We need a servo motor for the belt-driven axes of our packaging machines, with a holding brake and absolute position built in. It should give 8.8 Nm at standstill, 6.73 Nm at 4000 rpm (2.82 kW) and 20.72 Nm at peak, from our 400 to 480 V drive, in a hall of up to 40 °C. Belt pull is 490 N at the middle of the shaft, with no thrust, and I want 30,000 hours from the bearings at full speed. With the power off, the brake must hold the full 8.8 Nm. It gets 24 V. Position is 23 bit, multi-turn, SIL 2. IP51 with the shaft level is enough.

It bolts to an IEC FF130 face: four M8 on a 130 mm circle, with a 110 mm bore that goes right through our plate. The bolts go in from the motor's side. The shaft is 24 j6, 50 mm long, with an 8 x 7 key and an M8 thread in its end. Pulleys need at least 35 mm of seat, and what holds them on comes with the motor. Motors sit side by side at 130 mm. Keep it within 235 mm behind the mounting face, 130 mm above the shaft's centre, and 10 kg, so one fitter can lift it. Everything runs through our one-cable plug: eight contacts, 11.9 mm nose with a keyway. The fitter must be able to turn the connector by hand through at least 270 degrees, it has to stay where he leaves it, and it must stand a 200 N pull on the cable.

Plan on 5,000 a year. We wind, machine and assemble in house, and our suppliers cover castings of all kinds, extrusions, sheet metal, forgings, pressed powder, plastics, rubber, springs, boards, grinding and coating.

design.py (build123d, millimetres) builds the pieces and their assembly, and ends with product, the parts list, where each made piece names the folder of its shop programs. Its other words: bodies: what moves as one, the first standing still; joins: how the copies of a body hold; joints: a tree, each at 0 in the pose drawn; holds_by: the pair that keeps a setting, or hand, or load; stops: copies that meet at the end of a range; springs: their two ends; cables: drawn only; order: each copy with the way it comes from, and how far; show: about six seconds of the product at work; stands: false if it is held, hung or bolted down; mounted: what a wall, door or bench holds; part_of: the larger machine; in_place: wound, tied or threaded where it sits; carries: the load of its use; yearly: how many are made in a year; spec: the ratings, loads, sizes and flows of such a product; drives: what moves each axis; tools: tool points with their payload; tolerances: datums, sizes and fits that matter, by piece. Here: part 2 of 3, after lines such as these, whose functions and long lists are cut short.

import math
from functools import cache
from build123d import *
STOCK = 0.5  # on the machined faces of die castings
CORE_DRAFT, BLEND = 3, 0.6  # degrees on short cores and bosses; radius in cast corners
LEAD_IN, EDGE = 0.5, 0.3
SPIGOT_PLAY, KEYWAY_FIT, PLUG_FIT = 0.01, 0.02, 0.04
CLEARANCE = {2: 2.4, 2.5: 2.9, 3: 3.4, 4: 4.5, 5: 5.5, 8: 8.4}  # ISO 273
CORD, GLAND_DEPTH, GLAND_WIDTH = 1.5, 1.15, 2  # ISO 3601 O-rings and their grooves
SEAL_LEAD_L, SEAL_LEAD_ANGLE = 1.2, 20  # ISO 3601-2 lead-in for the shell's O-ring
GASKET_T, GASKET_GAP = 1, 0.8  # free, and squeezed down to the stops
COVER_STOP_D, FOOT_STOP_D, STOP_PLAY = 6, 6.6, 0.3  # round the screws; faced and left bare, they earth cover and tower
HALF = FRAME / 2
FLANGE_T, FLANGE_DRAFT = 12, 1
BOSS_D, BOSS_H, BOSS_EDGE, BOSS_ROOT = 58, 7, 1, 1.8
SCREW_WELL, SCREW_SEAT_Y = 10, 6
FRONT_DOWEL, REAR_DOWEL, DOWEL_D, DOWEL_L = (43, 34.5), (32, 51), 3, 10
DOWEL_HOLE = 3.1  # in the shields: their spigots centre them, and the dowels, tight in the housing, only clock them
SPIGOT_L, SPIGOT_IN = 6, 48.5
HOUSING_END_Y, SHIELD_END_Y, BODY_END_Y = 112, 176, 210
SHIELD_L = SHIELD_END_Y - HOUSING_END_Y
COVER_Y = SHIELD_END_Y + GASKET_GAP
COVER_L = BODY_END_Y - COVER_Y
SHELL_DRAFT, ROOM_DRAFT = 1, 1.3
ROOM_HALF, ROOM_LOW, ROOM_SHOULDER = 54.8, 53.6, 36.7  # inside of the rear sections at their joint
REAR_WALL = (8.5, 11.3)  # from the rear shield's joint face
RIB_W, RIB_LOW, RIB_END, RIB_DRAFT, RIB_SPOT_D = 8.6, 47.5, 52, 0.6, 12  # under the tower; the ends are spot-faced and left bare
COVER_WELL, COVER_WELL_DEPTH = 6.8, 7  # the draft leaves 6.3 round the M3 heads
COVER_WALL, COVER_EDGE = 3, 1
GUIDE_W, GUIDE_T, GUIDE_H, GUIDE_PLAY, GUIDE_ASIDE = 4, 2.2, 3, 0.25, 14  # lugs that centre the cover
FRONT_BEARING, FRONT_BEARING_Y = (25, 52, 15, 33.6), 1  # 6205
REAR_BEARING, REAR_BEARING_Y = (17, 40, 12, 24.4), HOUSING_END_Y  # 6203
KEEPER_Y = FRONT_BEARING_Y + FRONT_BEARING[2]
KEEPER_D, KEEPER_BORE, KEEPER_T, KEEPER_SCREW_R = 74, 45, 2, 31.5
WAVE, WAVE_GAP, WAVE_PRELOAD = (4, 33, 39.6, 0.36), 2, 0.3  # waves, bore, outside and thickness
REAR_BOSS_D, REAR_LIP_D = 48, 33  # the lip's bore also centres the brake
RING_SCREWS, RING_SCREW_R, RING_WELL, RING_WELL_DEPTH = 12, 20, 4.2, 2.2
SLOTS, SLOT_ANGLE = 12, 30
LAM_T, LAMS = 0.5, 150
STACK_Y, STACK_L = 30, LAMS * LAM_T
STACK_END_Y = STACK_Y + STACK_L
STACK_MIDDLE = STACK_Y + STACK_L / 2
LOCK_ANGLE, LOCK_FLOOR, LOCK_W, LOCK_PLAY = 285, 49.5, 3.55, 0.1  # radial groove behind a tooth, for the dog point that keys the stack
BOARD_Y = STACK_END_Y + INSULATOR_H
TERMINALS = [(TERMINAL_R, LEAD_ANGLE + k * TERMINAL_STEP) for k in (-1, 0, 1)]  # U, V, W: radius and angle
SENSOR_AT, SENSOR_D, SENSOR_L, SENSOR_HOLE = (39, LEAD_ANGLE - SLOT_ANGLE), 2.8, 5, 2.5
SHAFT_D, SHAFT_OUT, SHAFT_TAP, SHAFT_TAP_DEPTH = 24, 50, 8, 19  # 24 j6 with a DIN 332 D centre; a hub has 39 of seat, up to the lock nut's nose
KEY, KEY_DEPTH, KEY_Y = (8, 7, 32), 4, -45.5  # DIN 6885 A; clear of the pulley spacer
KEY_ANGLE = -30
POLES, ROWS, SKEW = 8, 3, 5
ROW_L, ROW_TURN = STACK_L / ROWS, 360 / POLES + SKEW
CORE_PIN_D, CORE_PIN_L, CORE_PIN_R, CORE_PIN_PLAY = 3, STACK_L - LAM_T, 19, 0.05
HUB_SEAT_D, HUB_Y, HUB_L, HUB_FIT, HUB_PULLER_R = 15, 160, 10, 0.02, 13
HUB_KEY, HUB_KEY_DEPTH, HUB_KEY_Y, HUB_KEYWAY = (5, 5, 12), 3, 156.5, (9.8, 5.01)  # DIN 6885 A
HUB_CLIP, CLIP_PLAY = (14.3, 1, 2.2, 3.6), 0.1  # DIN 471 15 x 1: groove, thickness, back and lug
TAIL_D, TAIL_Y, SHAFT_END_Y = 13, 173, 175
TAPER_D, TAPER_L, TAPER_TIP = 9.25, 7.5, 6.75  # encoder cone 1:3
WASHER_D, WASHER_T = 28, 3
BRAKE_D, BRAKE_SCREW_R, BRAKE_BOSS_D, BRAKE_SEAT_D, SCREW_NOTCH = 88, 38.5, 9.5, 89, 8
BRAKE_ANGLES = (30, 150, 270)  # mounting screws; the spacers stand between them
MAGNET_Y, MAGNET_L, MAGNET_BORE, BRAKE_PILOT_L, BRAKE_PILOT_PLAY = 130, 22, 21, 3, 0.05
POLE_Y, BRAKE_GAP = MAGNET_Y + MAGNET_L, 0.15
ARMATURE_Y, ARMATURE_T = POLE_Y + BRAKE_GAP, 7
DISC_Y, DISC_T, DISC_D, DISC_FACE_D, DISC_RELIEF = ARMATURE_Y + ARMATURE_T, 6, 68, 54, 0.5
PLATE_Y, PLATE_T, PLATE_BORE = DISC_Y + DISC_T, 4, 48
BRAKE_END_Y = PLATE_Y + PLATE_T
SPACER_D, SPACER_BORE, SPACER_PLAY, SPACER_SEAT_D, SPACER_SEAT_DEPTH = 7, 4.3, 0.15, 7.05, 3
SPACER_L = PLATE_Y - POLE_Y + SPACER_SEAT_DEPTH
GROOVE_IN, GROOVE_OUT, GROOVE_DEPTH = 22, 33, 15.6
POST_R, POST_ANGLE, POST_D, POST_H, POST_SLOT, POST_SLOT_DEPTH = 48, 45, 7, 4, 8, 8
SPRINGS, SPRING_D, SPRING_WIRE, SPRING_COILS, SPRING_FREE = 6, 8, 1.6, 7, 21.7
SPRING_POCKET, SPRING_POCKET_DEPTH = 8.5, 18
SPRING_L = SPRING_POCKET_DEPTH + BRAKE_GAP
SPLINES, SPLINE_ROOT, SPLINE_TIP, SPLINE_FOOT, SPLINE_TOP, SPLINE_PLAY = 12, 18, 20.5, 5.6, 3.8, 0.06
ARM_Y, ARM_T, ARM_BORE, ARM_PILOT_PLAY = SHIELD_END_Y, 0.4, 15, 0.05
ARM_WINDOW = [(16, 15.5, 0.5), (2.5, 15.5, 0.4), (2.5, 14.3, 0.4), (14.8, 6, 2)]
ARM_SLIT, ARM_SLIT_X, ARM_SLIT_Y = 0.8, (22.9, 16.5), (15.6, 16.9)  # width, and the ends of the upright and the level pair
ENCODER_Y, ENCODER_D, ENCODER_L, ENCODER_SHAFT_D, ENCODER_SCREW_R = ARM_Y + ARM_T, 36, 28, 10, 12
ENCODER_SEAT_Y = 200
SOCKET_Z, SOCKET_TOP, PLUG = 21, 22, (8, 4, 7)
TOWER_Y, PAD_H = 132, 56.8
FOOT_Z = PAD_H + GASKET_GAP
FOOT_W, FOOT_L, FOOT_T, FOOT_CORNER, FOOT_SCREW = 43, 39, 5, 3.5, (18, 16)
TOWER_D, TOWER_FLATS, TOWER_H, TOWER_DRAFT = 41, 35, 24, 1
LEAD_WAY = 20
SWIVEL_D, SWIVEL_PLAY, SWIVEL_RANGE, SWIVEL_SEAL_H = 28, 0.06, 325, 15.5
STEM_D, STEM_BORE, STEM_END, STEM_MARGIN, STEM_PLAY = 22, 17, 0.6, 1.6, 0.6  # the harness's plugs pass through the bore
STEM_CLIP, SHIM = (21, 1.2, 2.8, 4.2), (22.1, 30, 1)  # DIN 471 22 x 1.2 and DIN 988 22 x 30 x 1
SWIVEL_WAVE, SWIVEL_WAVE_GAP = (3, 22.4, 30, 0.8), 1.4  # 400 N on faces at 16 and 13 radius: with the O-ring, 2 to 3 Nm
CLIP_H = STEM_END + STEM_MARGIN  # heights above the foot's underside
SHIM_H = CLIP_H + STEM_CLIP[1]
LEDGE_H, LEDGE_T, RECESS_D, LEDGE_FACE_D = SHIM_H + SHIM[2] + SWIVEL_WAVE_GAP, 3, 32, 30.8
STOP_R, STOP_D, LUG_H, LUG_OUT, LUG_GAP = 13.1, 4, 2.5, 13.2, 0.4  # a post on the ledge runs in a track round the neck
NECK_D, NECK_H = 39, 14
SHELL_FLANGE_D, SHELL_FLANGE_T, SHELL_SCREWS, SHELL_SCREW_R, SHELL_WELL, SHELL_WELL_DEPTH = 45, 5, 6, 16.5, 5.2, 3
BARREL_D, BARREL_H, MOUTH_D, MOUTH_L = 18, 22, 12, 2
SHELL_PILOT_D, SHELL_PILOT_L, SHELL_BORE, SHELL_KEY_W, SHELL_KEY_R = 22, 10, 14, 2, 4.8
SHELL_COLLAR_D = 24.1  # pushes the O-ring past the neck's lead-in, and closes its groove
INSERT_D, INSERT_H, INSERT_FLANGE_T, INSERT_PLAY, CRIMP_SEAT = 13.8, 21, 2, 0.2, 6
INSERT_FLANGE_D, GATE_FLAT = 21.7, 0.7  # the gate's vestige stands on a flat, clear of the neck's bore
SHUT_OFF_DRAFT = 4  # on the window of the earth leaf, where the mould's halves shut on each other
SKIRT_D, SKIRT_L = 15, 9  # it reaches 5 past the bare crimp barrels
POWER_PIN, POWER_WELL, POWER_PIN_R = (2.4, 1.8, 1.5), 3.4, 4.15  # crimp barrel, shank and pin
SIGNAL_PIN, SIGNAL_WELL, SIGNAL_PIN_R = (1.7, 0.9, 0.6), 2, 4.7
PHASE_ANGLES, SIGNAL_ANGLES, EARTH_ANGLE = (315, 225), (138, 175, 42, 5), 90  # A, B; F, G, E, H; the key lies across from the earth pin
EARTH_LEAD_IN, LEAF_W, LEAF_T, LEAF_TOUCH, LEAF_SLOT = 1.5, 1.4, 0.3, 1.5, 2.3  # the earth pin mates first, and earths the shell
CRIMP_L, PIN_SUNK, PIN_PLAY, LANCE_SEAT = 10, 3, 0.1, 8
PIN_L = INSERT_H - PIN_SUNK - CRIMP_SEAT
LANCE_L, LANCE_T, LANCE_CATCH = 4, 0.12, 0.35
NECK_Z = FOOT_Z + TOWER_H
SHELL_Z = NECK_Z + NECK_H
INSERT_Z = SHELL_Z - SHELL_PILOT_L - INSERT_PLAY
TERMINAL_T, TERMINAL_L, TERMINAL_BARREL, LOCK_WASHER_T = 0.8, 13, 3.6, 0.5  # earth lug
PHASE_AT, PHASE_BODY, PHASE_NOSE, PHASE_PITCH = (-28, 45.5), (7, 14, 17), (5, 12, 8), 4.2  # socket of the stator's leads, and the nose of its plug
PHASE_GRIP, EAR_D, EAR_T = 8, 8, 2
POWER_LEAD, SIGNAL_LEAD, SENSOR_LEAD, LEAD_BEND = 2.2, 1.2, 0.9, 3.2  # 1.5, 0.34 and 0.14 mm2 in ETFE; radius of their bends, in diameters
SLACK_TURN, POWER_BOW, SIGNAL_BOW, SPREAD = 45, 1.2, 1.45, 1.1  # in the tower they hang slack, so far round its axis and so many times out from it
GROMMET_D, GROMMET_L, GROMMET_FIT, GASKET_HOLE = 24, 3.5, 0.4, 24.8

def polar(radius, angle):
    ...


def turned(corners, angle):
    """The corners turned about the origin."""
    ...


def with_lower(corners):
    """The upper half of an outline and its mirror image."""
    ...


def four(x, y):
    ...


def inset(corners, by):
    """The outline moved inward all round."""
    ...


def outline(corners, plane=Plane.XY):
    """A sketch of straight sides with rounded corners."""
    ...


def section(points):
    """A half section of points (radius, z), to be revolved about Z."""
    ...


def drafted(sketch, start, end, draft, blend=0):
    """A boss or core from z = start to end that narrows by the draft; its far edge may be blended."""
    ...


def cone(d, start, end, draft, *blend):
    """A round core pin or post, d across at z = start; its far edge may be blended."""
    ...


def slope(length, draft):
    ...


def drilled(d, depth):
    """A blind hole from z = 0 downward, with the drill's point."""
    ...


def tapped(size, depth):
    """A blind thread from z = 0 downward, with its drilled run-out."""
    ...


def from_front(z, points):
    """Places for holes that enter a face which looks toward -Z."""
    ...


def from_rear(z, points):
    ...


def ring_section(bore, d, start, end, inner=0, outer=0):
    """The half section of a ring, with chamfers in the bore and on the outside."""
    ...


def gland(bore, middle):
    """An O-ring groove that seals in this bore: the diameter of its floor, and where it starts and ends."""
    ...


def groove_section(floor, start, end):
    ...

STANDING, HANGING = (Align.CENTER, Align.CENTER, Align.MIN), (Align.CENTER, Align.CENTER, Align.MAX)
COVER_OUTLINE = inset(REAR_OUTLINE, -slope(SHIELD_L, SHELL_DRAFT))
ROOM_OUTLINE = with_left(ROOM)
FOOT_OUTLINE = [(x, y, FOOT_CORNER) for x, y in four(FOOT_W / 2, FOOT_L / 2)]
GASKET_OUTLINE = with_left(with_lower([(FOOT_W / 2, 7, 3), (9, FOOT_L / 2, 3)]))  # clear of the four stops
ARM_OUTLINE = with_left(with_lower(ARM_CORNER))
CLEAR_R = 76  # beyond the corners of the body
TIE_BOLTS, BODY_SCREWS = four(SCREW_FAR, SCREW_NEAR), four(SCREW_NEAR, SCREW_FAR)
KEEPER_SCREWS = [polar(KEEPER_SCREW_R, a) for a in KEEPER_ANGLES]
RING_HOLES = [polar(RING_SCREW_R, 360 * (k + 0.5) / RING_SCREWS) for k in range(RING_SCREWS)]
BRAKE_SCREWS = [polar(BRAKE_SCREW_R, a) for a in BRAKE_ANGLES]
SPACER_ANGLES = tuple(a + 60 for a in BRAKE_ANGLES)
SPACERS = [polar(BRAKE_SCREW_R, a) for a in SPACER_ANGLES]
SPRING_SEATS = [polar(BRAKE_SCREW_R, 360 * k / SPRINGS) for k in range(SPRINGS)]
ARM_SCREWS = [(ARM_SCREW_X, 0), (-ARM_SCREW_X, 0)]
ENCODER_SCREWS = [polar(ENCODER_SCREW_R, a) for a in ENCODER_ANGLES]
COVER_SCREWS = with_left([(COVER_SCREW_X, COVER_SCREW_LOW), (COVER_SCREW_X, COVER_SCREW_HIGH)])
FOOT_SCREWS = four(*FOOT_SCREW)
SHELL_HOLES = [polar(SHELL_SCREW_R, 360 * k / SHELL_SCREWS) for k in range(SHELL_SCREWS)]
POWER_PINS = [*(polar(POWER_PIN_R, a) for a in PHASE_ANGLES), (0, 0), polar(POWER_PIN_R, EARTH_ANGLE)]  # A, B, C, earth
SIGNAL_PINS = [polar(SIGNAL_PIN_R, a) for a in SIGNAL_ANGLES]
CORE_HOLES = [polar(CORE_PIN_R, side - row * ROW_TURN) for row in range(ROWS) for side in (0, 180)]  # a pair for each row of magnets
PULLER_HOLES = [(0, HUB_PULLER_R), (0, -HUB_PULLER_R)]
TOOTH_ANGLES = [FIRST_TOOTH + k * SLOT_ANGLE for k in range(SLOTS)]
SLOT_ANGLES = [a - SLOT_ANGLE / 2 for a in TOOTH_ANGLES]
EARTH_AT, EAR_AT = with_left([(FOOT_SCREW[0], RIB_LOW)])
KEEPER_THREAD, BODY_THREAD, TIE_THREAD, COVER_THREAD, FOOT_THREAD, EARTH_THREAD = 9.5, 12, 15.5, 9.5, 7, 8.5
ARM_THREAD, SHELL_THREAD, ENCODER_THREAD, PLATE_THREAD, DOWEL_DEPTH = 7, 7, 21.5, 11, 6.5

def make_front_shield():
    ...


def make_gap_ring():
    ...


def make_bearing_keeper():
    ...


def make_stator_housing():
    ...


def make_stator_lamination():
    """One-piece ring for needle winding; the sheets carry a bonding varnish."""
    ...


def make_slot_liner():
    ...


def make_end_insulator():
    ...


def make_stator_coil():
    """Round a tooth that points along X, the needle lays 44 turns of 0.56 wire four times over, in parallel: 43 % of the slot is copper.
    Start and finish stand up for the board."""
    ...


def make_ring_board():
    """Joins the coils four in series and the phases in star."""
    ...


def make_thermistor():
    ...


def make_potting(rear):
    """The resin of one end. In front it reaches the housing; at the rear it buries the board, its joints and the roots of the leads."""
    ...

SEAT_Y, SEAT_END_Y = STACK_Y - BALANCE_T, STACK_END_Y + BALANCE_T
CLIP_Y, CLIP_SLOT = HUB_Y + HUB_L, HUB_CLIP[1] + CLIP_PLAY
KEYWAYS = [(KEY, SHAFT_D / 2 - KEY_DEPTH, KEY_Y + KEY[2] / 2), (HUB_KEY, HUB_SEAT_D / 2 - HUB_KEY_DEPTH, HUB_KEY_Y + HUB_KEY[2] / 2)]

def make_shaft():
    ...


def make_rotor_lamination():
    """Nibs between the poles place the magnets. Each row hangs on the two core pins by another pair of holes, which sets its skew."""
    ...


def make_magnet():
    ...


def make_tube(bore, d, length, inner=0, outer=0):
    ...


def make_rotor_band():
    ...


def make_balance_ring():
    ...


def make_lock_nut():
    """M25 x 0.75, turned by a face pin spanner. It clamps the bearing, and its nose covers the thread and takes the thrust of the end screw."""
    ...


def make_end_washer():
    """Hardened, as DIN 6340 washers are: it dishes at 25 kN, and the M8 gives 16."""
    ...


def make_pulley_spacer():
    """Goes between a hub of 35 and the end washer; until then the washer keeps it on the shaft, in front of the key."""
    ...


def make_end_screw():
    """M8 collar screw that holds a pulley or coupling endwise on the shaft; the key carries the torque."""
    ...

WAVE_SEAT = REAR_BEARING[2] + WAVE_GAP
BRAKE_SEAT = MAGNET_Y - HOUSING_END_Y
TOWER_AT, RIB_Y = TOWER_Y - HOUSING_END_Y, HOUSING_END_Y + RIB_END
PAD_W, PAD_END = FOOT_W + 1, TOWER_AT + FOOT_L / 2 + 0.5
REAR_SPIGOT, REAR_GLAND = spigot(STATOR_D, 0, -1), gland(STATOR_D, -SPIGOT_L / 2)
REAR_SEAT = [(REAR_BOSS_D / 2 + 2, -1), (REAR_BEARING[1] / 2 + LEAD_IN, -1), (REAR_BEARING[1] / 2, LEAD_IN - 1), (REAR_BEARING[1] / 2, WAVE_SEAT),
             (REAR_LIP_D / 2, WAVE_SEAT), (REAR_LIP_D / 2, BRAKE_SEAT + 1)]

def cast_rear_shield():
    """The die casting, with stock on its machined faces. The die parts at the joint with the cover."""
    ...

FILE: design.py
def make_rear_shield():
    top = Plane.ZX.offset(PAD_H)
    with BuildPart() as shield:
        add(cast_rear_shield())
        revolve(section([(CLEAR_R, SHIELD_L), *REAR_SPIGOT[::-1], *REAR_SEAT, (REAR_LIP_D / 2, SHIELD_L)]), Axis.Z, mode=Mode.INTERSECT)
        revolve(groove_section(*REAR_GLAND), Axis.Z, mode=Mode.SUBTRACT)
        with Locations((0, 0, BRAKE_SEAT)):
            Cylinder(BRAKE_SEAT_D / 2, 1, align=STANDING, mode=Mode.SUBTRACT)
        with Locations(from_rear(BRAKE_SEAT, BRAKE_SCREWS)):
            Cylinder(2, BRAKE_SEAT - REAR_WALL[0], align=HANGING, mode=Mode.SUBTRACT)
        with Locations(from_front(0, TIE_BOLTS)):
            add(tapped(5, TIE_THREAD), mode=Mode.SUBTRACT)
        with Locations(from_front(0, [REAR_DOWEL])):
            add(drilled(DOWEL_HOLE, DOWEL_DEPTH), mode=Mode.SUBTRACT)
        with Locations(from_rear(SHIELD_L, COVER_SCREWS)):
            add(tapped(3, COVER_THREAD), mode=Mode.SUBTRACT)
        with Locations(from_rear(SHIELD_L, ARM_SCREWS)):
            add(tapped(3, ARM_THREAD), mode=Mode.SUBTRACT)
        with Locations(from_rear(RIB_END, [EARTH_AT, EAR_AT])):
            Cylinder(RIB_SPOT_D / 2, 1, align=STANDING, mode=Mode.SUBTRACT)
            add(tapped(4, EARTH_THREAD), mode=Mode.SUBTRACT)
        # Seat of the tower, its screws and the way for the leads
        with BuildSketch(top):
            RectangleRounded(2 * PAD_END, PAD_W, FOOT_CORNER + 0.5)
        extrude(amount=2, mode=Mode.SUBTRACT)
        with Locations(top.location * Pos(TOWER_AT, 0)):
            Cylinder(LEAD_WAY / 2, GROMMET_L + 1, align=HANGING, mode=Mode.SUBTRACT)
            with Locations([(along, across) for across, along in FOOT_SCREWS]):
                add(tapped(3, FOOT_THREAD), mode=Mode.SUBTRACT)
    return shield.part


def make_encoder_cover(stock=0):
    """Used as cast, but for its four stops."""
    floor, seat = COVER_L - COVER_WALL, COVER_L - COVER_WELL_DEPTH
    spread = slope(floor, ROOM_DRAFT) + 0.5
    rib = outline(with_lower([(1.5, GUIDE_W / 2 + spread), (-GUIDE_PLAY - GUIDE_T - spread, GUIDE_W / 2 + spread)]))
    lug = outline(with_lower([(-GUIDE_PLAY, GUIDE_W / 2), (-GUIDE_PLAY - GUIDE_T, GUIDE_W / 2)]))
    with BuildPart() as cover:
        add(drafted(outline(COVER_OUTLINE), 0, COVER_L, SHELL_DRAFT, COVER_EDGE))
        add(drafted(outline(ROOM_OUTLINE), 0, floor, ROOM_DRAFT, BLEND), mode=Mode.SUBTRACT)
        # Four ribs end in lugs that centre the cover in the rear shield
        walls = ((0, ROOM_HALF, GUIDE_ASIDE), (90, ROOM_HALF, 0), (180, ROOM_HALF, -GUIDE_ASIDE), (270, ROOM_LOW, 0))
        with Locations([Rot(0, 0, angle) * Pos(wall, aside) for angle, wall, aside in walls]):
            add(drafted(rib, floor, 0, ROOM_DRAFT))
            add(drafted(lug, 0, -GUIDE_H, CORE_DRAFT))
        with Locations(COVER_SCREWS):
            add(cone(COVER_STOP_D, 0, -GASKET_GAP - stock, CORE_DRAFT))
            add(cone(COVER_WELL, COVER_L, seat, 2), mode=Mode.SUBTRACT)
            add(cone(CLEARANCE[3] + 2 * slope(seat + GASKET_GAP + stock, 0.6), -GASKET_GAP - stock, seat, 0.6), mode=Mode.SUBTRACT)
    return cover.part


def make_cover_gasket():
    with BuildPart() as gasket:
        with BuildSketch():
            add(outline(COVER_OUTLINE))
            add(outline(ROOM_OUTLINE), mode=Mode.SUBTRACT)
            with Locations(COVER_SCREWS):
                Circle((COVER_STOP_D + STOP_PLAY) / 2, mode=Mode.SUBTRACT)
        extrude(amount=GASKET_T)
    return gasket.part


# ================================================================ brake
SPLINE_OUTLINE = [corner for k in range(SPLINES) for corner in turned(
    with_lower([(SPLINE_TIP, SPLINE_TOP / 2, 0.5), (SPLINE_ROOT, SPLINE_FOOT / 2, 1)]), 360 * k / SPLINES)]
POST_AT = polar(POST_R, POST_ANGLE)
DOG_D, DOG_FLAT, DOG_DEPTH = 5, 1.8, 5  # keyed two-pole socket of the brake


def sintered_hub(stock):
    with BuildPart() as hub:
        with BuildSketch():
            add(outline(SPLINE_OUTLINE))
            Circle(HUB_SEAT_D / 2 - stock, mode=Mode.SUBTRACT)
            with Locations((HUB_KEYWAY[0] / 2, 0)):
                RectangleRounded(*HUB_KEYWAY, 0.25, mode=Mode.SUBTRACT)
        extrude(amount=HUB_L)
    return hub.part


def make_brake_hub():
    """Pressed on over its key, so that it has no backlash; two M4 holes take a puller."""
    with BuildPart() as hub:
        add(sintered_hub(0))
        with Locations(PULLER_HOLES):
            Hole(4 / 2)
    return hub.part


def make_friction_disc(stock=0):
    """Pressed from phenolic friction compound; it rubs on its rim only, whose finished faces set the air gap. The spline flares toward the hub."""
    relief = [(0, DISC_RELIEF), (DISC_FACE_D / 2 - DISC_RELIEF, DISC_RELIEF), (DISC_FACE_D / 2 + stock, -stock), (DISC_D / 2 - slope(DISC_T, 1), -stock)]
    mouth = DISC_T - DISC_RELIEF
    levels = ((0, 0), (mouth - 1, slope(mouth - 1, 0.6)), (mouth, LEAD_IN))
    with BuildPart() as disc:
        revolve(section(relief + [(DISC_D / 2, DISC_T + stock)] + [(r, DISC_T - z) for r, z in relief[2::-1]]), Axis.Z)
        loft([outline(inset(SPLINE_OUTLINE, -SPLINE_PLAY - wider), Plane.XY.offset(z)) for z, wider in levels], ruled=True, mode=Mode.SUBTRACT)
    return disc.part


def notches(angles, width):
    """Notches that run from the circle of the brake's screws out through its rim."""
    with BuildSketch() as sketch:
        with PolarLocations(BRAKE_SCREW_R + width / 2, len(angles), angles[0]):
            SlotCenterToCenter(width, width)
    return sketch.sketch


def make_counterplate():
    """The brake's mounting screws pass through its notches."""
    with BuildPart() as plate:
        with BuildSketch():
            Circle(BRAKE_D / 2)
            Circle(PLATE_BORE / 2, mode=Mode.SUBTRACT)
            add(notches(BRAKE_ANGLES, SCREW_NOTCH), mode=Mode.SUBTRACT)
            with Locations(SPACERS):
                Circle(CLEARANCE[4] / 2, mode=Mode.SUBTRACT)
        extrude(amount=PLATE_T)
    return plate.part


def make_brake_armature():
    """Three notches slide on the spacers, which take the torque; three clear the heads of the mounting screws."""
    with BuildPart() as armature:
        with BuildSketch():
            Circle(BRAKE_D / 2)
            Circle(MAGNET_BORE / 2, mode=Mode.SUBTRACT)
            add([notches(SPACER_ANGLES, SPACER_D + SPACER_PLAY), notches(BRAKE_ANGLES, SCREW_NOTCH)], mode=Mode.SUBTRACT)
        extrude(amount=ARMATURE_T)
    return armature.part


def make_brake_spacer():
    return make_tube(SPACER_BORE, SPACER_D, SPACER_L, outer=EDGE)


def make_brake_spring():
    return make_tube(SPRING_D - 2 * SPRING_WIRE, SPRING_D, SPRING_L)


BRAKE_PILOT = (REAR_LIP_D - BRAKE_PILOT_PLAY) / 2
MAGNET_BACK = [(BRAKE_PILOT - LEAD_IN, -BRAKE_PILOT_L), (BRAKE_PILOT, LEAD_IN - BRAKE_PILOT_L), (BRAKE_PILOT, 0), (BRAKE_D / 2 - LEAD_IN, 0), (BRAKE_D / 2, LEAD_IN)]
MAGNET_RIM = [(BRAKE_D / 2, MAGNET_L - LEAD_IN), (BRAKE_D / 2 - LEAD_IN, MAGNET_L)]


def make_brake_magnet():
    """Its back lies on the rear shield, and its pilot in the bore of the bearing's lip."""
    with BuildPart() as magnet:
        revolve(section([(MAGNET_BORE / 2, -BRAKE_PILOT_L), *MAGNET_BACK, *MAGNET_RIM, (MAGNET_BORE / 2, MAGNET_L)]), Axis.Z)
        with BuildSketch(Plane.XY.offset(MAGNET_L)):
            Circle(GROOVE_OUT)
            Circle(GROOVE_IN, mode=Mode.SUBTRACT)
        extrude(amount=-GROOVE_DEPTH, mode=Mode.SUBTRACT)
        with Locations(Pos(0, 0, MAGNET_L) * Rot(0, 0, POST_ANGLE) * Pos(BRAKE_SCREW_R, 0)):
            Box(2 * POST_SLOT, POST_SLOT, POST_SLOT_DEPTH, align=HANGING, mode=Mode.SUBTRACT)
        for places, d, depth in ((SPRING_SEATS, SPRING_POCKET, SPRING_POCKET_DEPTH), (SPACERS, SPACER_SEAT_D, SPACER_SEAT_DEPTH)):
            with Locations(from_rear(MAGNET_L, places)):
                Cylinder(d / 2, depth, align=HANGING, mode=Mode.SUBTRACT)
        with Locations(from_rear(MAGNET_L - SPACER_SEAT_DEPTH, SPACERS)):
            add(tapped(4, PLATE_THREAD), mode=Mode.SUBTRACT)
        with Locations(BRAKE_SCREWS):
            Hole(CLEARANCE[4] / 2)
    return magnet.part


def keyed_round():
    with BuildSketch() as dog:
        Circle(DOG_D / 2)
        split(bisect_by=Plane.XZ.offset(-DOG_FLAT))
    return dog.sketch


def make_brake_coil():
    """Potted, with z = 0 on the pole face; its socket comes out through the magnet's slot and runs along the brake to the rear."""
    floor, top = 0.5 - POST_SLOT_DEPTH, BRAKE_END_Y - POLE_Y
    with BuildPart() as coil:
        revolve(section(ring_section(2 * GROOVE_IN + 0.2, 2 * GROOVE_OUT - 0.2, -GROOVE_DEPTH, -0.5)), Axis.Z)
        with BuildSketch(Plane.XY.offset(floor)):
            SlotCenterPoint(polar((GROOVE_OUT + POST_R) / 2, POST_ANGLE), POST_AT, POST_D)
        extrude(amount=POST_SLOT_DEPTH - 1.5)
        with Locations((*POST_AT, floor)):
            Cylinder(POST_D / 2, top - floor, align=STANDING)
        extrude(Pos(*POST_AT, top) * keyed_round(), amount=-DOG_DEPTH, mode=Mode.SUBTRACT)
    return coil.part


def make_brake_plug():
    with BuildPart() as plug:
        extrude(keyed_round(), amount=-DOG_DEPTH)
        Cylinder(POST_D / 2, POST_H, align=STANDING)
    return plug.part


# ================================================================ encoder
ENCODER_SEAT = ENCODER_SEAT_Y - ENCODER_Y
ARM_WINDOWS = [turned(with_lower(ARM_WINDOW), angle) for angle in (0, 180)]
ARM_SLITS = [(four(*ends)[a], four(*ends)[b]) for ends, a, b in ((ARM_SLIT_X, 0, 3), (ARM_SLIT_X, 1, 2), (ARM_SLIT_Y, 0, 1), (ARM_SLIT_Y, 3, 2))]


def make_torque_arm():
    """A flat gimbal between encoder and rear shield: two pairs of thin beams are stiff round the axis, and yield to the shaft's run-out and growth."""
    with BuildPart() as arm:
        with BuildSketch():
            add(outline(ARM_OUTLINE))
            Circle(ARM_BORE / 2, mode=Mode.SUBTRACT)
            add([outline(window) for window in ARM_WINDOWS], mode=Mode.SUBTRACT)
            for start, end in ARM_SLITS:
                SlotCenterPoint((Vector(start) + Vector(end)) / 2, end, ARM_SLIT, mode=Mode.SUBTRACT)
            for holes, size in ((ARM_SCREWS, 3), (ENCODER_SCREWS, 2.5)):
                with Locations(holes):
                    Circle(CLEARANCE[size] / 2, mode=Mode.SUBTRACT)
        extrude(amount=ARM_T)
    return arm.part


def make_encoder_body():
    """Its pilot centres the torque arm."""
    bore, r, pilot = (ENCODER_SHAFT_D + 0.06) / 2, ENCODER_D / 2, (ARM_BORE - ARM_PILOT_PLAY) / 2
    with BuildPart() as body:
        revolve(section([(bore, -ARM_T - EDGE), (pilot - EDGE, -ARM_T - EDGE), (pilot, -ARM_T), (pilot, 0),
                         (r - 3, 0), (r - 3, 1), (r, 1), (r, ENCODER_L - 1), (r - 1, ENCODER_L), (bore, ENCODER_L)]), Axis.Z)
        with Locations((0, SOCKET_TOP, SOCKET_Z)):
            Box(PLUG[0] + 2, 7, PLUG[1] + 2, align=(Align.CENTER, Align.MAX, Align.CENTER))
            add(make_encoder_plug(-PLUG_FIT), mode=Mode.SUBTRACT)
        with Locations(from_front(0, ENCODER_SCREWS)):
            Cylinder(2.5 / 2, 6, align=HANGING, mode=Mode.SUBTRACT)
    return body.part


def make_encoder_shaft():
    mouth, bore = SHAFT_END_Y - ENCODER_Y, 4.3 / 2
    with BuildPart() as shaft:
        revolve(section([(bore, mouth - TAPER_L), (TAPER_TIP / 2, mouth - TAPER_L), (TAPER_D / 2, mouth), (TAPER_D / 2, mouth + 1),
                         (ENCODER_SHAFT_D / 2, mouth + 1), (ENCODER_SHAFT_D / 2, ENCODER_SEAT), (bore, ENCODER_SEAT)]), Axis.Z)
    return shaft.part


def make_encoder_plug(oversize=0):
    """Keyed by one cut corner."""
    with BuildPart() as plug:
        Box(PLUG[0] + oversize, PLUG[2], PLUG[1] + oversize)
        chamfer(plug.edges().filter_by(Axis.Y)[0], 1.2)
    return plug.part


# ================================================================ connector tower
LEDGE_TOP = LEDGE_H + LEDGE_T
SWIVEL_END = LEDGE_TOP + LUG_H + LUG_GAP  # where the neck's spigot ends, above the foot


def two_flats(d):
    with BuildSketch() as sketch:
        Circle(d / 2)
        Rectangle(d, TOWER_FLATS, mode=Mode.INTERSECT)
    return sketch.sketch


@cache
def cast_connector_base():
    """The die casting, with stock in its bores, on its top, under its ledge and on its stops. The die parts at the foot's underside."""
    top, low = TOWER_H + STOCK, -GASKET_GAP - STOCK
    with BuildPart() as casting:
        add(drafted(outline(FOOT_OUTLINE), 0, FOOT_T, TOWER_DRAFT))
        add(drafted(two_flats(TOWER_D), FOOT_T, top, TOWER_DRAFT))
        add(cone(SWIVEL_D - STOCK, top, LEDGE_TOP, TOWER_DRAFT), mode=Mode.SUBTRACT)
        add(cone(STEM_D, LEDGE_TOP, LEDGE_H - STOCK, CORE_DRAFT), mode=Mode.SUBTRACT)
        add(cone(RECESS_D, 0, LEDGE_H - STOCK, CORE_DRAFT), mode=Mode.SUBTRACT)
        with Locations((0, STOP_R)):
            add(cone(STOP_D, LEDGE_TOP, LEDGE_TOP + LUG_H, CORE_DRAFT))
        with Locations(FOOT_SCREWS):
            add(cone(FOOT_STOP_D, 0, low, CORE_DRAFT))
            add(cone(CLEARANCE[3] + 0.2, low, FOOT_T, TOWER_DRAFT), mode=Mode.SUBTRACT)
    return casting.part


BASE_BORE = [(SWIVEL_D / 2 + LEAD_IN, TOWER_H), (SWIVEL_D / 2, TOWER_H - 1.2), (SWIVEL_D / 2, SWIVEL_END - 0.3)]
BASE_LEDGE = [(LEDGE_FACE_D / 2, LEDGE_H - 1), (LEDGE_FACE_D / 2, LEDGE_H), ((STEM_D + STEM_PLAY) / 2, LEDGE_H), ((STEM_D + STEM_PLAY) / 2, SWIVEL_END)]


def make_connector_base():
    """The neck's shoulder bears on its top, and the neck's spring under its ledge."""
    with BuildPart() as base:
        add(cast_connector_base())
        revolve(section([(0, TOWER_H + 1), (TOWER_D, TOWER_H + 1), (TOWER_D, TOWER_H), *BASE_BORE, (0, BASE_BORE[-1][1])]), Axis.Z, mode=Mode.SUBTRACT)
        revolve(section([(0, BASE_LEDGE[0][1]), *BASE_LEDGE, (0, SWIVEL_END)]), Axis.Z, mode=Mode.SUBTRACT)
        split(bisect_by=Plane.XY.offset(-GASKET_GAP))
    return base.part


def make_base_gasket():
    with BuildPart() as gasket:
        with BuildSketch():
            add(outline(GASKET_OUTLINE))
            Circle(GASKET_HOLE / 2, mode=Mode.SUBTRACT)
        extrude(amount=GASKET_T)
    return gasket.part


def make_lead_grommet():
    """Lines the edge round which the leads bend, and leaves them free to twist; the neck's end keeps it in."""
    with BuildPart() as grommet:
        add(cone(GROMMET_D, 0, GASKET_T, CORE_DRAFT))
        add(cone(LEAD_WAY + GROMMET_FIT, 0, -GROMMET_L, 1, LEAD_IN))
        add(cone(STEM_BORE + 2 * slope(GROMMET_L + GASKET_T, 1), GASKET_T, -GROMMET_L, 1), mode=Mode.SUBTRACT)
    return grommet.part


NECK_SPIGOT = (SWIVEL_D - SWIVEL_PLAY) / 2
INSERT_SEAT = INSERT_Z - INSERT_FLANGE_T - NECK_Z
SWIVEL_GLAND = gland(SWIVEL_D, SWIVEL_SEAL_H - TOWER_H)
STEM_GROOVE = (STEM_CLIP[0], CLIP_H - TOWER_H, SHIM_H + CLIP_PLAY - TOWER_H)
NECK_OUTSIDE = [(r, height - TOWER_H) for r, height in (
    (STEM_D / 2 - EDGE, STEM_END), (STEM_D / 2, STEM_END + EDGE), (STEM_D / 2, SWIVEL_END - LUG_H), (LUG_OUT, SWIVEL_END - LUG_H), (LUG_OUT, SWIVEL_END),
    (NECK_SPIGOT - EDGE, SWIVEL_END), (NECK_SPIGOT, SWIVEL_END + EDGE), (NECK_SPIGOT, TOWER_H), (NECK_D / 2, TOWER_H), (NECK_D / 2, TOWER_H + NECK_H))]
SEAL_BORE_R, SEAL_MOUTH = SHELL_PILOT_D / 2 + GLAND_DEPTH, NECK_H - SEAL_LEAD_L
NECK_INSIDE = [(SEAL_BORE_R + slope(SEAL_LEAD_L, SEAL_LEAD_ANGLE), NECK_H), (SEAL_BORE_R, SEAL_MOUTH),
               (SEAL_BORE_R, SEAL_MOUTH - GLAND_WIDTH), (SHELL_PILOT_D / 2, SEAL_MOUTH - GLAND_WIDTH),
               (SHELL_PILOT_D / 2, INSERT_SEAT), (STEM_BORE / 2, INSERT_SEAT), (STEM_BORE / 2, STEM_END + LEAD_IN - TOWER_H), (STEM_BORE / 2 + LEAD_IN, STEM_END - TOWER_H)]
TRACK = [polar(STOP_R, 90 + way * SWIVEL_RANGE / 2) for way in (-1, 0, 1)]  # start, middle and end of the post's way


def make_swivel_neck():
    """A circlip on its stem holds it in the base, and a wave spring draws its greased shoulder down, so that it keeps its setting."""
    with BuildPart() as neck:
        revolve(section(NECK_OUTSIDE + NECK_INSIDE), Axis.Z)
        for groove in (SWIVEL_GLAND, STEM_GROOVE):
            revolve(groove_section(*groove), Axis.Z, mode=Mode.SUBTRACT)
        with BuildSketch(Plane.XY.offset(SWIVEL_END - TOWER_H)):
            SlotArc(Edge.make_three_point_arc(*TRACK), STOP_D)
        extrude(amount=-LUG_H, mode=Mode.SUBTRACT)
        extrude(two_flats(NECK_D + 1), amount=TOWER_H, both=True, mode=Mode.INTERSECT)
        with Locations(from_rear(NECK_H, SHELL_HOLES)):
            add(tapped(2.5, SHELL_THREAD), mode=Mode.SUBTRACT)
    return neck.part


def key_rib(play=0):
    """The rib that keys insert and plug, or its groove."""
    half = (SHELL_KEY_W + play) / 2
    return outline(turned(with_lower([(SHELL_BORE / 2 + 1, half), (SHELL_KEY_R - play, half)]), EARTH_ANGLE + 180))


def make_connector_shell():
    """Used as cast; the key runs on through the mouth, and stands 1.2 into it. The die parts at the flange's underside."""
    lip, pilot = BARREL_H - MOUTH_L, SHELL_PILOT_D / 2 - 0.05
    with BuildPart() as shell:
        revolve(section([
            (SHELL_BORE / 2 + slope(lip + SHELL_PILOT_L, 0.6), -SHELL_PILOT_L), (pilot - LEAD_IN, -SHELL_PILOT_L),
            (pilot - slope(SHELL_PILOT_L, 0.6), 1 - SHELL_PILOT_L), (pilot, -SEAL_LEAD_L),
            (SHELL_COLLAR_D / 2 - slope(SEAL_LEAD_L, CORE_DRAFT), -SEAL_LEAD_L), (SHELL_COLLAR_D / 2, 0),
            (SHELL_FLANGE_D / 2, 0), (SHELL_FLANGE_D / 2 - slope(SHELL_FLANGE_T, 1), SHELL_FLANGE_T, 0.8),
            (BARREL_D / 2 + slope(BARREL_H, 0.3), SHELL_FLANGE_T, 0.5), (BARREL_D / 2 - slope(BARREL_H, 0.3), BARREL_H, 1),
            (MOUTH_D / 2 + 0.1, BARREL_H), (MOUTH_D / 2, lip), (SHELL_BORE / 2, lip)]), Axis.Z)
        add(drafted(key_rib(), lip, -SHELL_PILOT_L, 0.6))
        add(drafted(key_rib(), lip, BARREL_H, 2 * CORE_DRAFT))
        with Locations(SHELL_HOLES):
            add(cone(SHELL_WELL, SHELL_FLANGE_T, SHELL_FLANGE_T - SHELL_WELL_DEPTH, 2), mode=Mode.SUBTRACT)
            add(cone(CLEARANCE[2.5] + 0.1, SHELL_FLANGE_T - SHELL_WELL_DEPTH, 0, 1), mode=Mode.SUBTRACT)
    return shell.part


LEAF_WAY = turned(with_lower([(SKIRT_D / 2 + 0.3, LEAF_SLOT / 2), (POWER_PIN_R, LEAF_SLOT / 2)]), EARTH_ANGLE)


def leaf_window():
    """The way of the earth leaf above the insert's flange."""
    return drafted(outline(LEAF_WAY), 0, CRIMP_SEAT, SHUT_OFF_DRAFT)

def make_contact_insert():
    """Each pin ends 3 down a well of its own, the earth pin 1.5, and the plug's sleeves stop above the lances. IEC 60664-1 at 480 V: from a phase there is
    over 4 of air to shell and earth (3 asked), and over 7 of air and 10 of surface to brake and encoder (5.5 and 10 asked)."""
    with BuildPart() as insert:
        add(cone(INSERT_D + 2 * slope(INSERT_H, 0.6), 0, INSERT_H, 0.6))
        add(drafted(key_rib(PIN_PLAY), INSERT_H, 0, 0.6), mode=Mode.SUBTRACT)
        with BuildSketch(mode=Mode.PRIVATE) as flange:
            Circle(INSERT_FLANGE_D / 2)
            split(bisect_by=Plane.YZ.offset(INSERT_FLANGE_D / 2 - GATE_FLAT), keep=Keep.BOTTOM)
        add(drafted(flange.sketch, 0, -INSERT_FLANGE_T, 1))
        add(cone(SKIRT_D, -INSERT_FLANGE_T, -SKIRT_L, 1))
        add([drafted(outline(inset(LEAF_WAY, -slope(SKIRT_L, 0.6))), -SKIRT_L, 0, 0.6), leaf_window()], mode=Mode.SUBTRACT)
        for holes, (barrel, shank, _), well in ((POWER_PINS, POWER_PIN, POWER_WELL), (SIGNAL_PINS, SIGNAL_PIN, SIGNAL_WELL)):
            with Locations(holes):
                add(cone(barrel + 0.4, -SKIRT_L, CRIMP_SEAT, 0.6), mode=Mode.SUBTRACT)
                add(cone(well, INSERT_H, LANCE_SEAT, 0.6), mode=Mode.SUBTRACT)
                Cylinder((shank + PIN_PLAY) / 2, INSERT_H, align=STANDING, mode=Mode.SUBTRACT)
    return insert.part


def make_contact(barrel, shank, pin, length=PIN_L):
    """Pushed in from below up to its barrel; two lances spring out over the insert's web."""
    held, tip = LANCE_SEAT - CRIMP_SEAT, shank / 2 + LANCE_CATCH
    lance = section([(tip - LANCE_T, held), (tip, held), (pin / 2 - 0.02, held + LANCE_L), (pin / 2 - 0.02 - LANCE_T, held + LANCE_L)])
    with BuildPart() as contact:
        revolve(section([(0, -CRIMP_L), (barrel / 2, -CRIMP_L), (barrel / 2, 0), (shank / 2, 0), (shank / 2, held), (pin / 2, held),
                         (pin / 2, length - pin / 2), (pin / 4, length), (0, length)]), Axis.Z)
        for angle in (0, 180):
            revolve(lance.rotate(Axis.Z, angle), Axis.Z, 70)
    return contact.part


def make_earth_contact():
    """Its leaf, along X and drawn as fitted, presses on the bore of the shell."""
    root, low = POWER_PIN[0] / 2 - LEAF_T, LEAF_TOUCH - CRIMP_SEAT
    reach = SHELL_BORE / 2 + slope(BARREL_H - MOUTH_L + SHELL_PILOT_L - LEAF_TOUCH, 0.6) - POWER_PIN_R
    back = [(root, -LEAF_T), (reach, low), (reach - 1, low - 1)]
    with BuildPart() as contact:
        add(make_contact(*POWER_PIN, PIN_L + EARTH_LEAD_IN))
        extrude(section(back[::-1] + [(r - 1.2 * LEAF_T, z) for r, z in back]), amount=LEAF_W / 2, both=True)
    return contact.part


def phase_nose(oversize=0):
    """Keyed by one cut corner."""
    with BuildSketch() as nose:
        Rectangle(PHASE_NOSE[0] + oversize, PHASE_NOSE[1] + oversize)
        chamfer(nose.vertices().group_by(Axis.X)[0].sort_by(Axis.Y)[0], 1.2)
    return nose.sketch


def make_phase_socket():
    """On the stator's leads; its ear is screwed to a rib, under the cover."""
    ear = Vector(EAR_AT) - Vector(PHASE_AT)
    with BuildPart() as socket:
        Box(*PHASE_BODY, align=STANDING)
        with BuildSketch():
            with Locations(ear):
                Circle(EAR_D / 2)
                Rectangle(ear.X, EAR_D, align=(Align.MAX, Align.CENTER))
                Circle(CLEARANCE[4] / 2, mode=Mode.SUBTRACT)
        extrude(amount=EAR_T)
        extrude(Pos(0, 0, PHASE_BODY[2]) * phase_nose(-PLUG_FIT), amount=-PHASE_NOSE[2], mode=Mode.SUBTRACT)
    return socket.part


def make_phase_plug():
    with BuildPart() as plug:
        Box(*PHASE_BODY[:2], PHASE_GRIP, align=STANDING)
        extrude(phase_nose(), amount=-PHASE_NOSE[2])
    return plug.part


def make_earth_lug():
    """DIN 46234 ring terminal, 4 - 2.5."""
    with BuildPart() as lug:
        with BuildSketch():
            Circle(4)
            Rectangle(TERMINAL_L - 4, TERMINAL_BARREL - 0.6, align=(Align.MIN, Align.CENTER))
            Circle(4.3 / 2, mode=Mode.SUBTRACT)
        extrude(amount=TERMINAL_T)
        with BuildSketch(Plane.YZ.offset(TERMINAL_L)):
            with Locations((0, TERMINAL_BARREL / 2 + 0.1)):
                Circle(TERMINAL_BARREL / 2)
        extrude(amount=-5)
    return lug.part


def make_lock_washer():
    """DIN 6798 A 4.3, as flattened."""
    with BuildPart() as washer:
        with BuildSketch():
            Circle(4)
            Circle(4.3 / 2, mode=Mode.SUBTRACT)
            with PolarLocations(4, 11):
                Rectangle(1.8, 0.4, mode=Mode.SUBTRACT)
        extrude(amount=LOCK_WASHER_T)
    return washer.part


# ================================================================ standard parts
HEADS = {"ISO4762": {2: (3.8, 2, 1.5), 2.5: (4.5, 2.5, 2), 3: (5.5, 3, 2.5), 4: (7, 4, 3), 5: (8.5, 5, 4)},
         "ISO7380": {2.5: (4.7, 1.4, 1.5), 3: (5.7, 1.65, 2), 4: (7.6, 2.2, 2.5)}}  # head across, head high, key
STATOR_SCREW_L, POINT_D, POINT_L, POINT_KEY = 8, 3.5, 2.5, 2.5  # ISO 4028 M5 x 8


def make_screw(standard, size, length):
    across, high, key = HEADS[standard][size]
    head = {"ISO4762": [(across / 2, 0), (across / 2, 0.9 * high), (across / 2 - 0.1 * high, high)],
            "ISO7380": [(across / 2, 0), (across / 2, 0.15 * high), (0.45 * across, 0.4 * high), (0.2 * across, high)]}[standard]
    with BuildPart() as screw:
        revolve(section([(0, -length), (0.38 * size, -length), (size / 2, 0.12 * size - length), (size / 2, 0), *head, (0, high)]), Axis.Z)
        with BuildSketch(Plane.XY.offset(high)):
            RegularPolygon(key / 2, 6, major_radius=False)
        extrude(amount=-0.55 * high, mode=Mode.SUBTRACT)
    return screw.part


def make_stator_screw():
    with BuildPart() as screw:
        revolve(section([(0, -STATOR_SCREW_L), (POINT_D / 2, -STATOR_SCREW_L), (POINT_D / 2, POINT_L - STATOR_SCREW_L),
                         (5 / 2, POINT_L + LEAD_IN - STATOR_SCREW_L), (5 / 2, 0), (0, 0)]), Axis.Z)
        with BuildSketch():
            RegularPolygon(POINT_KEY / 2, 6, major_radius=False)
        extrude(amount=-POINT_KEY, mode=Mode.SUBTRACT)
    return screw.part


def make_pin(d, length, edge):
    with BuildPart() as pin:
        Cylinder(d / 2, length, align=STANDING)
        chamfer(pin.edges().filter_by(GeomType.CIRCLE), edge)
    return pin.part


def ball_track(bore, d, width, play):
    """The ring that the balls sweep."""
    with BuildPart() as track:
        with Locations((0, 0, width / 2)):
            Torus((bore + d) / 4, 0.15 * (d - bore) + play)
    return track.part


def make_inner_ring(bore, d, width, rim):
    with BuildPart() as ring:
        add(make_tube(bore, rim, width, inner=0.6))
        add(ball_track(bore, d, width, 0.02), mode=Mode.SUBTRACT)
    return ring.part


def make_outer_ring(bore, d, width, rim):
    """With its balls and seals."""
    with BuildPart() as ring:
        add(make_tube(rim + 0.1, d, width, outer=0.6))
        add(ball_track(bore, d, width, 0))
    return ring.part


def make_wave_washer(count, bore, outside, thickness, gap):
    # Free, the bearing's is 3.8 high and the swivel's 1.95; each is drawn only a little higher than it sits
    rise, steps = (gap + WAVE_PRELOAD - thickness) / 2, 8 * count
    with BuildPart() as washer:
        rims = [Edge.make_spline([Vector(*polar(d / 2, 360 * k / steps), rise * math.cos(count * math.tau * k / steps) + side * thickness / 2)
                                  for k in range(steps)], periodic=True, parameters=list(range(steps + 1)))
                for d, side in ((bore, -1), (outside, -1), (outside, 1), (bore, 1))]
        add(Solid(Shell([Face.make_surface_from_curves(a, b) for a, b in zip(rims, rims[1:] + rims)])).fix())
    return washer.part


def make_o_ring(bore):
    with BuildPart() as ring:
        Torus((bore + CORD) / 2, CORD / 2)
    return ring.part


def make_key(width, height, length):
    """It lies on its floor at x = 0."""
    with BuildPart() as key:
        with BuildSketch(Plane.YZ):
            SlotOverall(length, width, rotation=90)
        extrude(amount=height)
    return key.part


def make_snap_ring(groove, thickness, back, lug):
    with BuildPart() as ring:
        with BuildSketch():
            with Locations((0.2 * back, 0)):
                Circle(groove / 2 + 0.8 * back)
            with Locations(with_lower([(-groove / 2 - 0.4 * lug, 0.65 * lug)])):
                Circle(lug / 2)
                Circle(lug / 4, mode=Mode.SUBTRACT)
            Circle(groove / 2, mode=Mode.SUBTRACT)
            Rectangle(groove, 0.4 * lug, align=(Align.MAX, Align.CENTER), mode=Mode.SUBTRACT)
        extrude(amount=thickness)
    return ring.part


SCREWS = {
    "Body screw": ("ISO4762", 5, 16), "Tie bolt": ("ISO4762", 5, 120), "Cover screw": ("ISO4762", 3, 35), "Ring screw": ("ISO4762", 2, 5),
    "Keeper screw": ("ISO7380", 4, 10), "Brake screw": ("ISO4762", 4, 30), "Plate screw": ("ISO4762", 4, 30), "Arm screw": ("ISO4762", 3, 6),
    "Encoder screw": ("ISO7380", 2.5, 5), "Centre screw": ("ISO4762", 4, 45), "Earth screw": ("ISO4762", 4, 8), "Socket screw": ("ISO7380", 4, 8),
    "Foot screw": ("ISO7380", 3, 12), "Shell screw": ("ISO4762", 2.5, 8)}
SEALS = {"Front seal": 100.5, "Rear seal": 101.5, "Swivel seal": 25.5, "Shell seal": 21.5}  # ISO 3601, bore


# ================================================================ places
MOTOR = Plane(origin=(0, 0, HALF), x_dir=(-1, 0, 0), z_dir=(0, 1, 0)).location
FLIP = Rot(0, 180, 0)


def at(y, point=(0, 0), angle=0):
    """A place on or beside the shaft's axis, y behind the mounting face."""
    return MOTOR * Pos(*point, y) * Rot(0, 0, angle)


def on_rotor(y, point=(0, 0), angle=0):
    return at(y, angle=KEY_ANGLE) * Pos(*point) * Rot(0, 0, angle)


def on_tower(height, point=(0, 0)):
    """A place on the tower, so high above the shaft's axis."""
    return Pos(point[0], TOWER_Y + point[1], HALF + height)


if __name__ == "__main__":
    stator_sheet, rotor_sheet, liner, magnet = make_stator_lamination(), make_rotor_lamination(), make_slot_liner(), make_magnet()
    balance_ring, spring, spacer = make_balance_ring(), make_brake_spring(), make_brake_spacer()
    dowel, core_pin = make_pin(DOWEL_D, DOWEL_L, EDGE), make_pin(CORE_PIN_D, CORE_PIN_L, 0.1)
    power_contact, signal_contact = make_contact(*POWER_PIN), make_contact(*SIGNAL_PIN)
    screws = {name: make_screw(*size) for name, size in SCREWS.items()}
    assembly = Compound(children=[
        at(0) * make_front_shield(),  # Front shield-1
        at(FLANGE_T) * make_stator_housing(),  # Stator housing-1
        at(HOUSING_END_Y) * make_rear_shield(),  # Rear shield-1
        at(SHIELD_END_Y + (GASKET_GAP - GASKET_T) / 2) * make_cover_gasket(),  # Cover gasket-1
        at(COVER_Y) * make_encoder_cover(),  # Encoder cover-1
        at(FLANGE_T + SPIGOT_L / 2) * make_o_ring(SEALS["Front seal"]),  # Front seal-1
        at(HOUSING_END_Y - SPIGOT_L / 2) * make_o_ring(SEALS["Rear seal"]),  # Rear seal-1
        *[at(y - DOWEL_L / 2, p) * dowel for y, p in ((FLANGE_T, FRONT_DOWEL), (HOUSING_END_Y, REAR_DOWEL))],  # Dowel
        *[at(SCREW_SEAT_Y, p) * FLIP * screws["Body screw"] for p in BODY_SCREWS],  # Body screw
        *[at(SCREW_SEAT_Y, p) * FLIP * screws["Tie bolt"] for p in TIE_BOLTS],  # Tie bolt
        *[at(BODY_END_Y - COVER_WELL_DEPTH, p) * screws["Cover screw"] for p in COVER_SCREWS],  # Cover screw
        at(-BOSS_H) * make_gap_ring(),  # Gap ring-1
        *[at(RING_WELL_DEPTH - BOSS_H, p) * FLIP * screws["Ring screw"] for p in RING_HOLES],  # Ring screw
        at(FRONT_BEARING_Y) * make_outer_ring(*FRONT_BEARING),  # Front bearing outer-1
        at(FRONT_BEARING_Y) * make_inner_ring(*FRONT_BEARING),  # Front bearing inner-1
        at(KEEPER_Y) * make_bearing_keeper(),  # Bearing keeper-1
        *[at(KEEPER_Y + KEEPER_T, p) * screws["Keeper screw"] for p in KEEPER_SCREWS],  # Keeper screw
        at(REAR_BEARING_Y) * make_outer_ring(*REAR_BEARING),  # Rear bearing outer-1
        at(REAR_BEARING_Y) * make_inner_ring(*REAR_BEARING),  # Rear bearing inner-1
        at(HOUSING_END_Y + WAVE_SEAT - WAVE_GAP / 2) * make_wave_washer(*WAVE, WAVE_GAP),  # Wave washer-1
        *[at(STACK_Y + k * LAM_T) * stator_sheet for k in range(LAMS)],  # Stator lamination
        at(STACK_MIDDLE, angle=LOCK_ANGLE) * Pos(LOCK_FLOOR + LOCK_PLAY + STATOR_SCREW_L, 0) * Rot(0, 90, 0) * make_stator_screw(),  # Stator screw-1
        *[at(STACK_MIDDLE, angle=a) * liner for a in SLOT_ANGLES],  # Slot liner
        *[place * make_end_insulator() for place in (at(STACK_Y) * FLIP, at(STACK_END_Y))],  # End insulator
        *[at(STACK_MIDDLE, angle=a) * make_stator_coil() for a in TOOTH_ANGLES],  # Stator coil
        at(STACK_Y) * FLIP * make_potting(rear=False),  # Front potting-1
        at(STACK_END_Y) * make_potting(rear=True),  # Rear potting-1
        at(BOARD_Y) * make_ring_board(),  # Ring board-1
        at(BOARD_Y, polar(*SENSOR_AT)) * make_thermistor(),  # Thermistor-1
        on_rotor(0) * make_shaft(),  # Shaft-1
        *[on_rotor(y) * balance_ring for y in (SEAT_Y, STACK_END_Y)],  # Balance ring
        *[on_rotor(STACK_Y + k * LAM_T, angle=ROW_TURN * (k * ROWS // LAMS)) * rotor_sheet for k in range(LAMS)],  # Rotor lamination
        *[on_rotor(STACK_MIDDLE - CORE_PIN_L / 2, p) * core_pin for p in CORE_HOLES[:2]],  # Core pin
        *[on_rotor(STACK_Y + row * ROW_L, angle=SKEW * row + 360 * k / POLES) * magnet for row in range(ROWS) for k in range(POLES)],  # Magnet
        on_rotor(STACK_Y) * make_rotor_band(),  # Rotor band-1
        on_rotor(-BOSS_H) * make_lock_nut(),  # Lock nut-1
        on_rotor(KEYWAYS[0][2], (KEYWAYS[0][1], 0)) * make_key(*KEY),  # Shaft key-1
        on_rotor(-SHAFT_OUT) * make_pulley_spacer(),  # Pulley spacer-1
        on_rotor(-SHAFT_OUT) * FLIP * make_end_washer(),  # End washer-1
        on_rotor(-SHAFT_OUT - WASHER_T) * FLIP * make_end_screw(),  # End screw-1
        on_rotor(KEYWAYS[1][2], (KEYWAYS[1][1], 0)) * make_key(*HUB_KEY),  # Hub key-1
        on_rotor(HUB_Y) * make_brake_hub(),  # Brake hub-1
        on_rotor(CLIP_Y) * make_snap_ring(*HUB_CLIP),  # Snap ring-1
        on_rotor(DISC_Y) * make_friction_disc(),  # Friction disc-1
        at(PLATE_Y) * make_counterplate(),  # Counterplate-1
        at(ARMATURE_Y) * make_brake_armature(),  # Brake armature-1
        *[at(POLE_Y - SPACER_SEAT_DEPTH, p) * spacer for p in SPACERS],  # Brake spacer
        *[at(POLE_Y - SPRING_POCKET_DEPTH, p) * spring for p in SPRING_SEATS],  # Brake spring
        at(MAGNET_Y) * make_brake_magnet(),  # Brake magnet-1
        at(POLE_Y) * make_brake_coil(),  # Brake coil-1
        at(BRAKE_END_Y, POST_AT) * make_brake_plug(),  # Brake plug-1
        *[at(BRAKE_END_Y, p) * screws["Plate screw"] for p in SPACERS],  # Plate screw
        *[at(POLE_Y, p) * screws["Brake screw"] for p in BRAKE_SCREWS],  # Brake screw
        at(ARM_Y) * make_torque_arm(),  # Torque arm-1
        *[at(ENCODER_Y, p) * screws["Arm screw"] for p in ARM_SCREWS],  # Arm screw
        *[at(ARM_Y, p) * FLIP * screws["Encoder screw"] for p in ENCODER_SCREWS],  # Encoder screw
        at(ENCODER_Y) * make_encoder_body(),  # Encoder body-1
        on_rotor(ENCODER_Y) * make_encoder_shaft(),  # Encoder shaft-1
        on_rotor(ENCODER_SEAT_Y) * screws["Centre screw"],  # Centre screw-1
        at(ENCODER_Y + SOCKET_Z, (0, SOCKET_TOP)) * make_encoder_plug(),  # Encoder plug-1
        at(RIB_Y, EARTH_AT, 180) * make_earth_lug(),  # Earth lug-1
        at(RIB_Y + TERMINAL_T, EARTH_AT) * make_lock_washer(),  # Lock washer-1
        at(RIB_Y + TERMINAL_T + LOCK_WASHER_T, EARTH_AT) * screws["Earth screw"],  # Earth screw-1
        at(RIB_Y, PHASE_AT) * make_phase_socket(),  # Phase socket-1
        at(RIB_Y + EAR_T, EAR_AT) * screws["Socket screw"],  # Socket screw-1
        at(RIB_Y + PHASE_BODY[2], PHASE_AT) * make_phase_plug(),  # Phase plug-1
        on_tower(FOOT_Z - (GASKET_GAP + GASKET_T) / 2) * make_lead_grommet(),  # Lead grommet-1
        on_tower(FOOT_Z - (GASKET_GAP + GASKET_T) / 2) * make_base_gasket(),  # Base gasket-1
        on_tower(FOOT_Z) * make_connector_base(),  # Connector base-1
        *[on_tower(FOOT_Z + FOOT_T, p) * screws["Foot screw"] for p in FOOT_SCREWS],  # Foot screw
        on_tower(FOOT_Z + LEDGE_H - SWIVEL_WAVE_GAP / 2) * make_wave_washer(*SWIVEL_WAVE, SWIVEL_WAVE_GAP),  # Swivel spring-1
        on_tower(FOOT_Z + SHIM_H) * make_tube(*SHIM),  # Swivel shim-1
        on_tower(FOOT_Z + CLIP_H) * make_snap_ring(*STEM_CLIP),  # Swivel circlip-1
        on_tower(FOOT_Z + SWIVEL_SEAL_H) * make_o_ring(SEALS["Swivel seal"]),  # Swivel seal-1
        on_tower(NECK_Z) * make_swivel_neck(),  # Swivel neck-1
        on_tower(SHELL_Z - SEAL_LEAD_L - GLAND_WIDTH / 2) * make_o_ring(SEALS["Shell seal"]),  # Shell seal-1
        on_tower(SHELL_Z) * make_connector_shell(),  # Connector shell-1
        *[on_tower(SHELL_Z + SHELL_FLANGE_T - SHELL_WELL_DEPTH, p) * screws["Shell screw"] for p in SHELL_HOLES],  # Shell screw
        on_tower(INSERT_Z) * make_contact_insert(),  # Contact insert-1
        *[on_tower(INSERT_Z + CRIMP_SEAT, p) * power_contact for p in POWER_PINS[:3]],  # Power contact
        on_tower(INSERT_Z + CRIMP_SEAT, POWER_PINS[3]) * Rot(0, 0, EARTH_ANGLE) * make_earth_contact(),  # Earth contact-1
        *[on_tower(INSERT_Z + CRIMP_SEAT, p) * signal_contact for p in SIGNAL_PINS],  # Signal contact
    ])


def copies(name, count):
    return [f"{name}-{k + 1}" for k in range(count)]


def point(x, y, z):
    """A point of the product, z above the shaft's axis."""
    return [x, y, HALF + z]


def made(folder, material, finish, **more):
    return {"folder": folder, "material": material, "finish": finish, **more}


def bought(name, material, finish, grams, **more):
    return {"bought": name, "material": material, "finish": finish, "grams": grams, **more}


def thread(male, d, pitch, start, end, place=(0, 0)):
    return {"male": male, "d": d, "pitch": pitch, "from": [*place, start], "to": [*place, end]}


def held(datums, places, **band):
    """A drawing's datums, and a point on each feature that is held to this band of size or place."""
    return {"datums": datums, "features": [{"at": place, **band} for place in places]}


def held_thickness(radius, thickness, band):
    return held([[radius, 0, 0]], [[radius, 0, thickness]], place=band)


def put(names, way, travel):
    return {"put": [names] if isinstance(names, str) else names, "from": way, "travel": travel}


REAR, FRONT, UP, DOWN, LEFT, RIGHT = [0, 1, 0], [0, -1, 0], [0, 0, 1], [0, 0, -1], [-1, 0, 0], [1, 0, 0]
BODY_PAINT, TOWER_PAINT, BLACK_ANODISED = "#4d4d50 paint", "#28282a paint", "#28282a anodised"
STATOR_SHEETS, ROTOR_SHEETS = copies("Stator lamination", LAMS), copies("Rotor lamination", LAMS)
COILS, MAGNETS = copies("Stator coil", SLOTS), copies("Magnet", POLES * ROWS)
CONTACTS = copies("Power contact", len(TERMINALS)) + ["Earth contact-1"] + copies("Signal contact", len(SIGNAL_PINS))
ENCODER = "absolute multi-turn encoder, 23 bit, SIL 2, two-wire interface 7 to 12 V 1 W"


def outward(angle):
    """The way from the shaft's axis at an angle of the pieces' own frame."""
    x, z = polar(1, angle)
    return [-x, 0, z]


def cable(d, colour, *through):
    return {"d": d, "finish": f"{colour} plastic", "through": list(through)}


def via(x, y, z, way, body="frame"):
    return [body, point(x, y, z), way]


def lead(d, colour, pin, bow, lane, height, *onward):
    """A lead of the harness: from its contact down the tower in a slack bow, through the grommet, to the rear in its lane over the brake, and on."""
    belly, opening, bend = (Vector(pin) * bow).rotate(Axis.Z, SLACK_TURN), Vector(pin) * SPREAD, LEAD_BEND * d
    return cable(d, colour, *(via(pin[0], TOWER_Y + pin[1], INSERT_Z + z, DOWN, "connector") for z in (CRIMP_SEAT - CRIMP_L, -SKIRT_L)),
                 via(belly.X, TOWER_Y + belly.Y, (INSERT_Z - SKIRT_L + height + bend) / 2, DOWN), via(opening.X, TOWER_Y + opening.Y, height + bend, DOWN),
                 via(opening.X, TOWER_Y + opening.Y + bend, height, REAR), via(lane, RIB_Y - LEAD_BEND * POWER_LEAD, height, REAR), *onward)
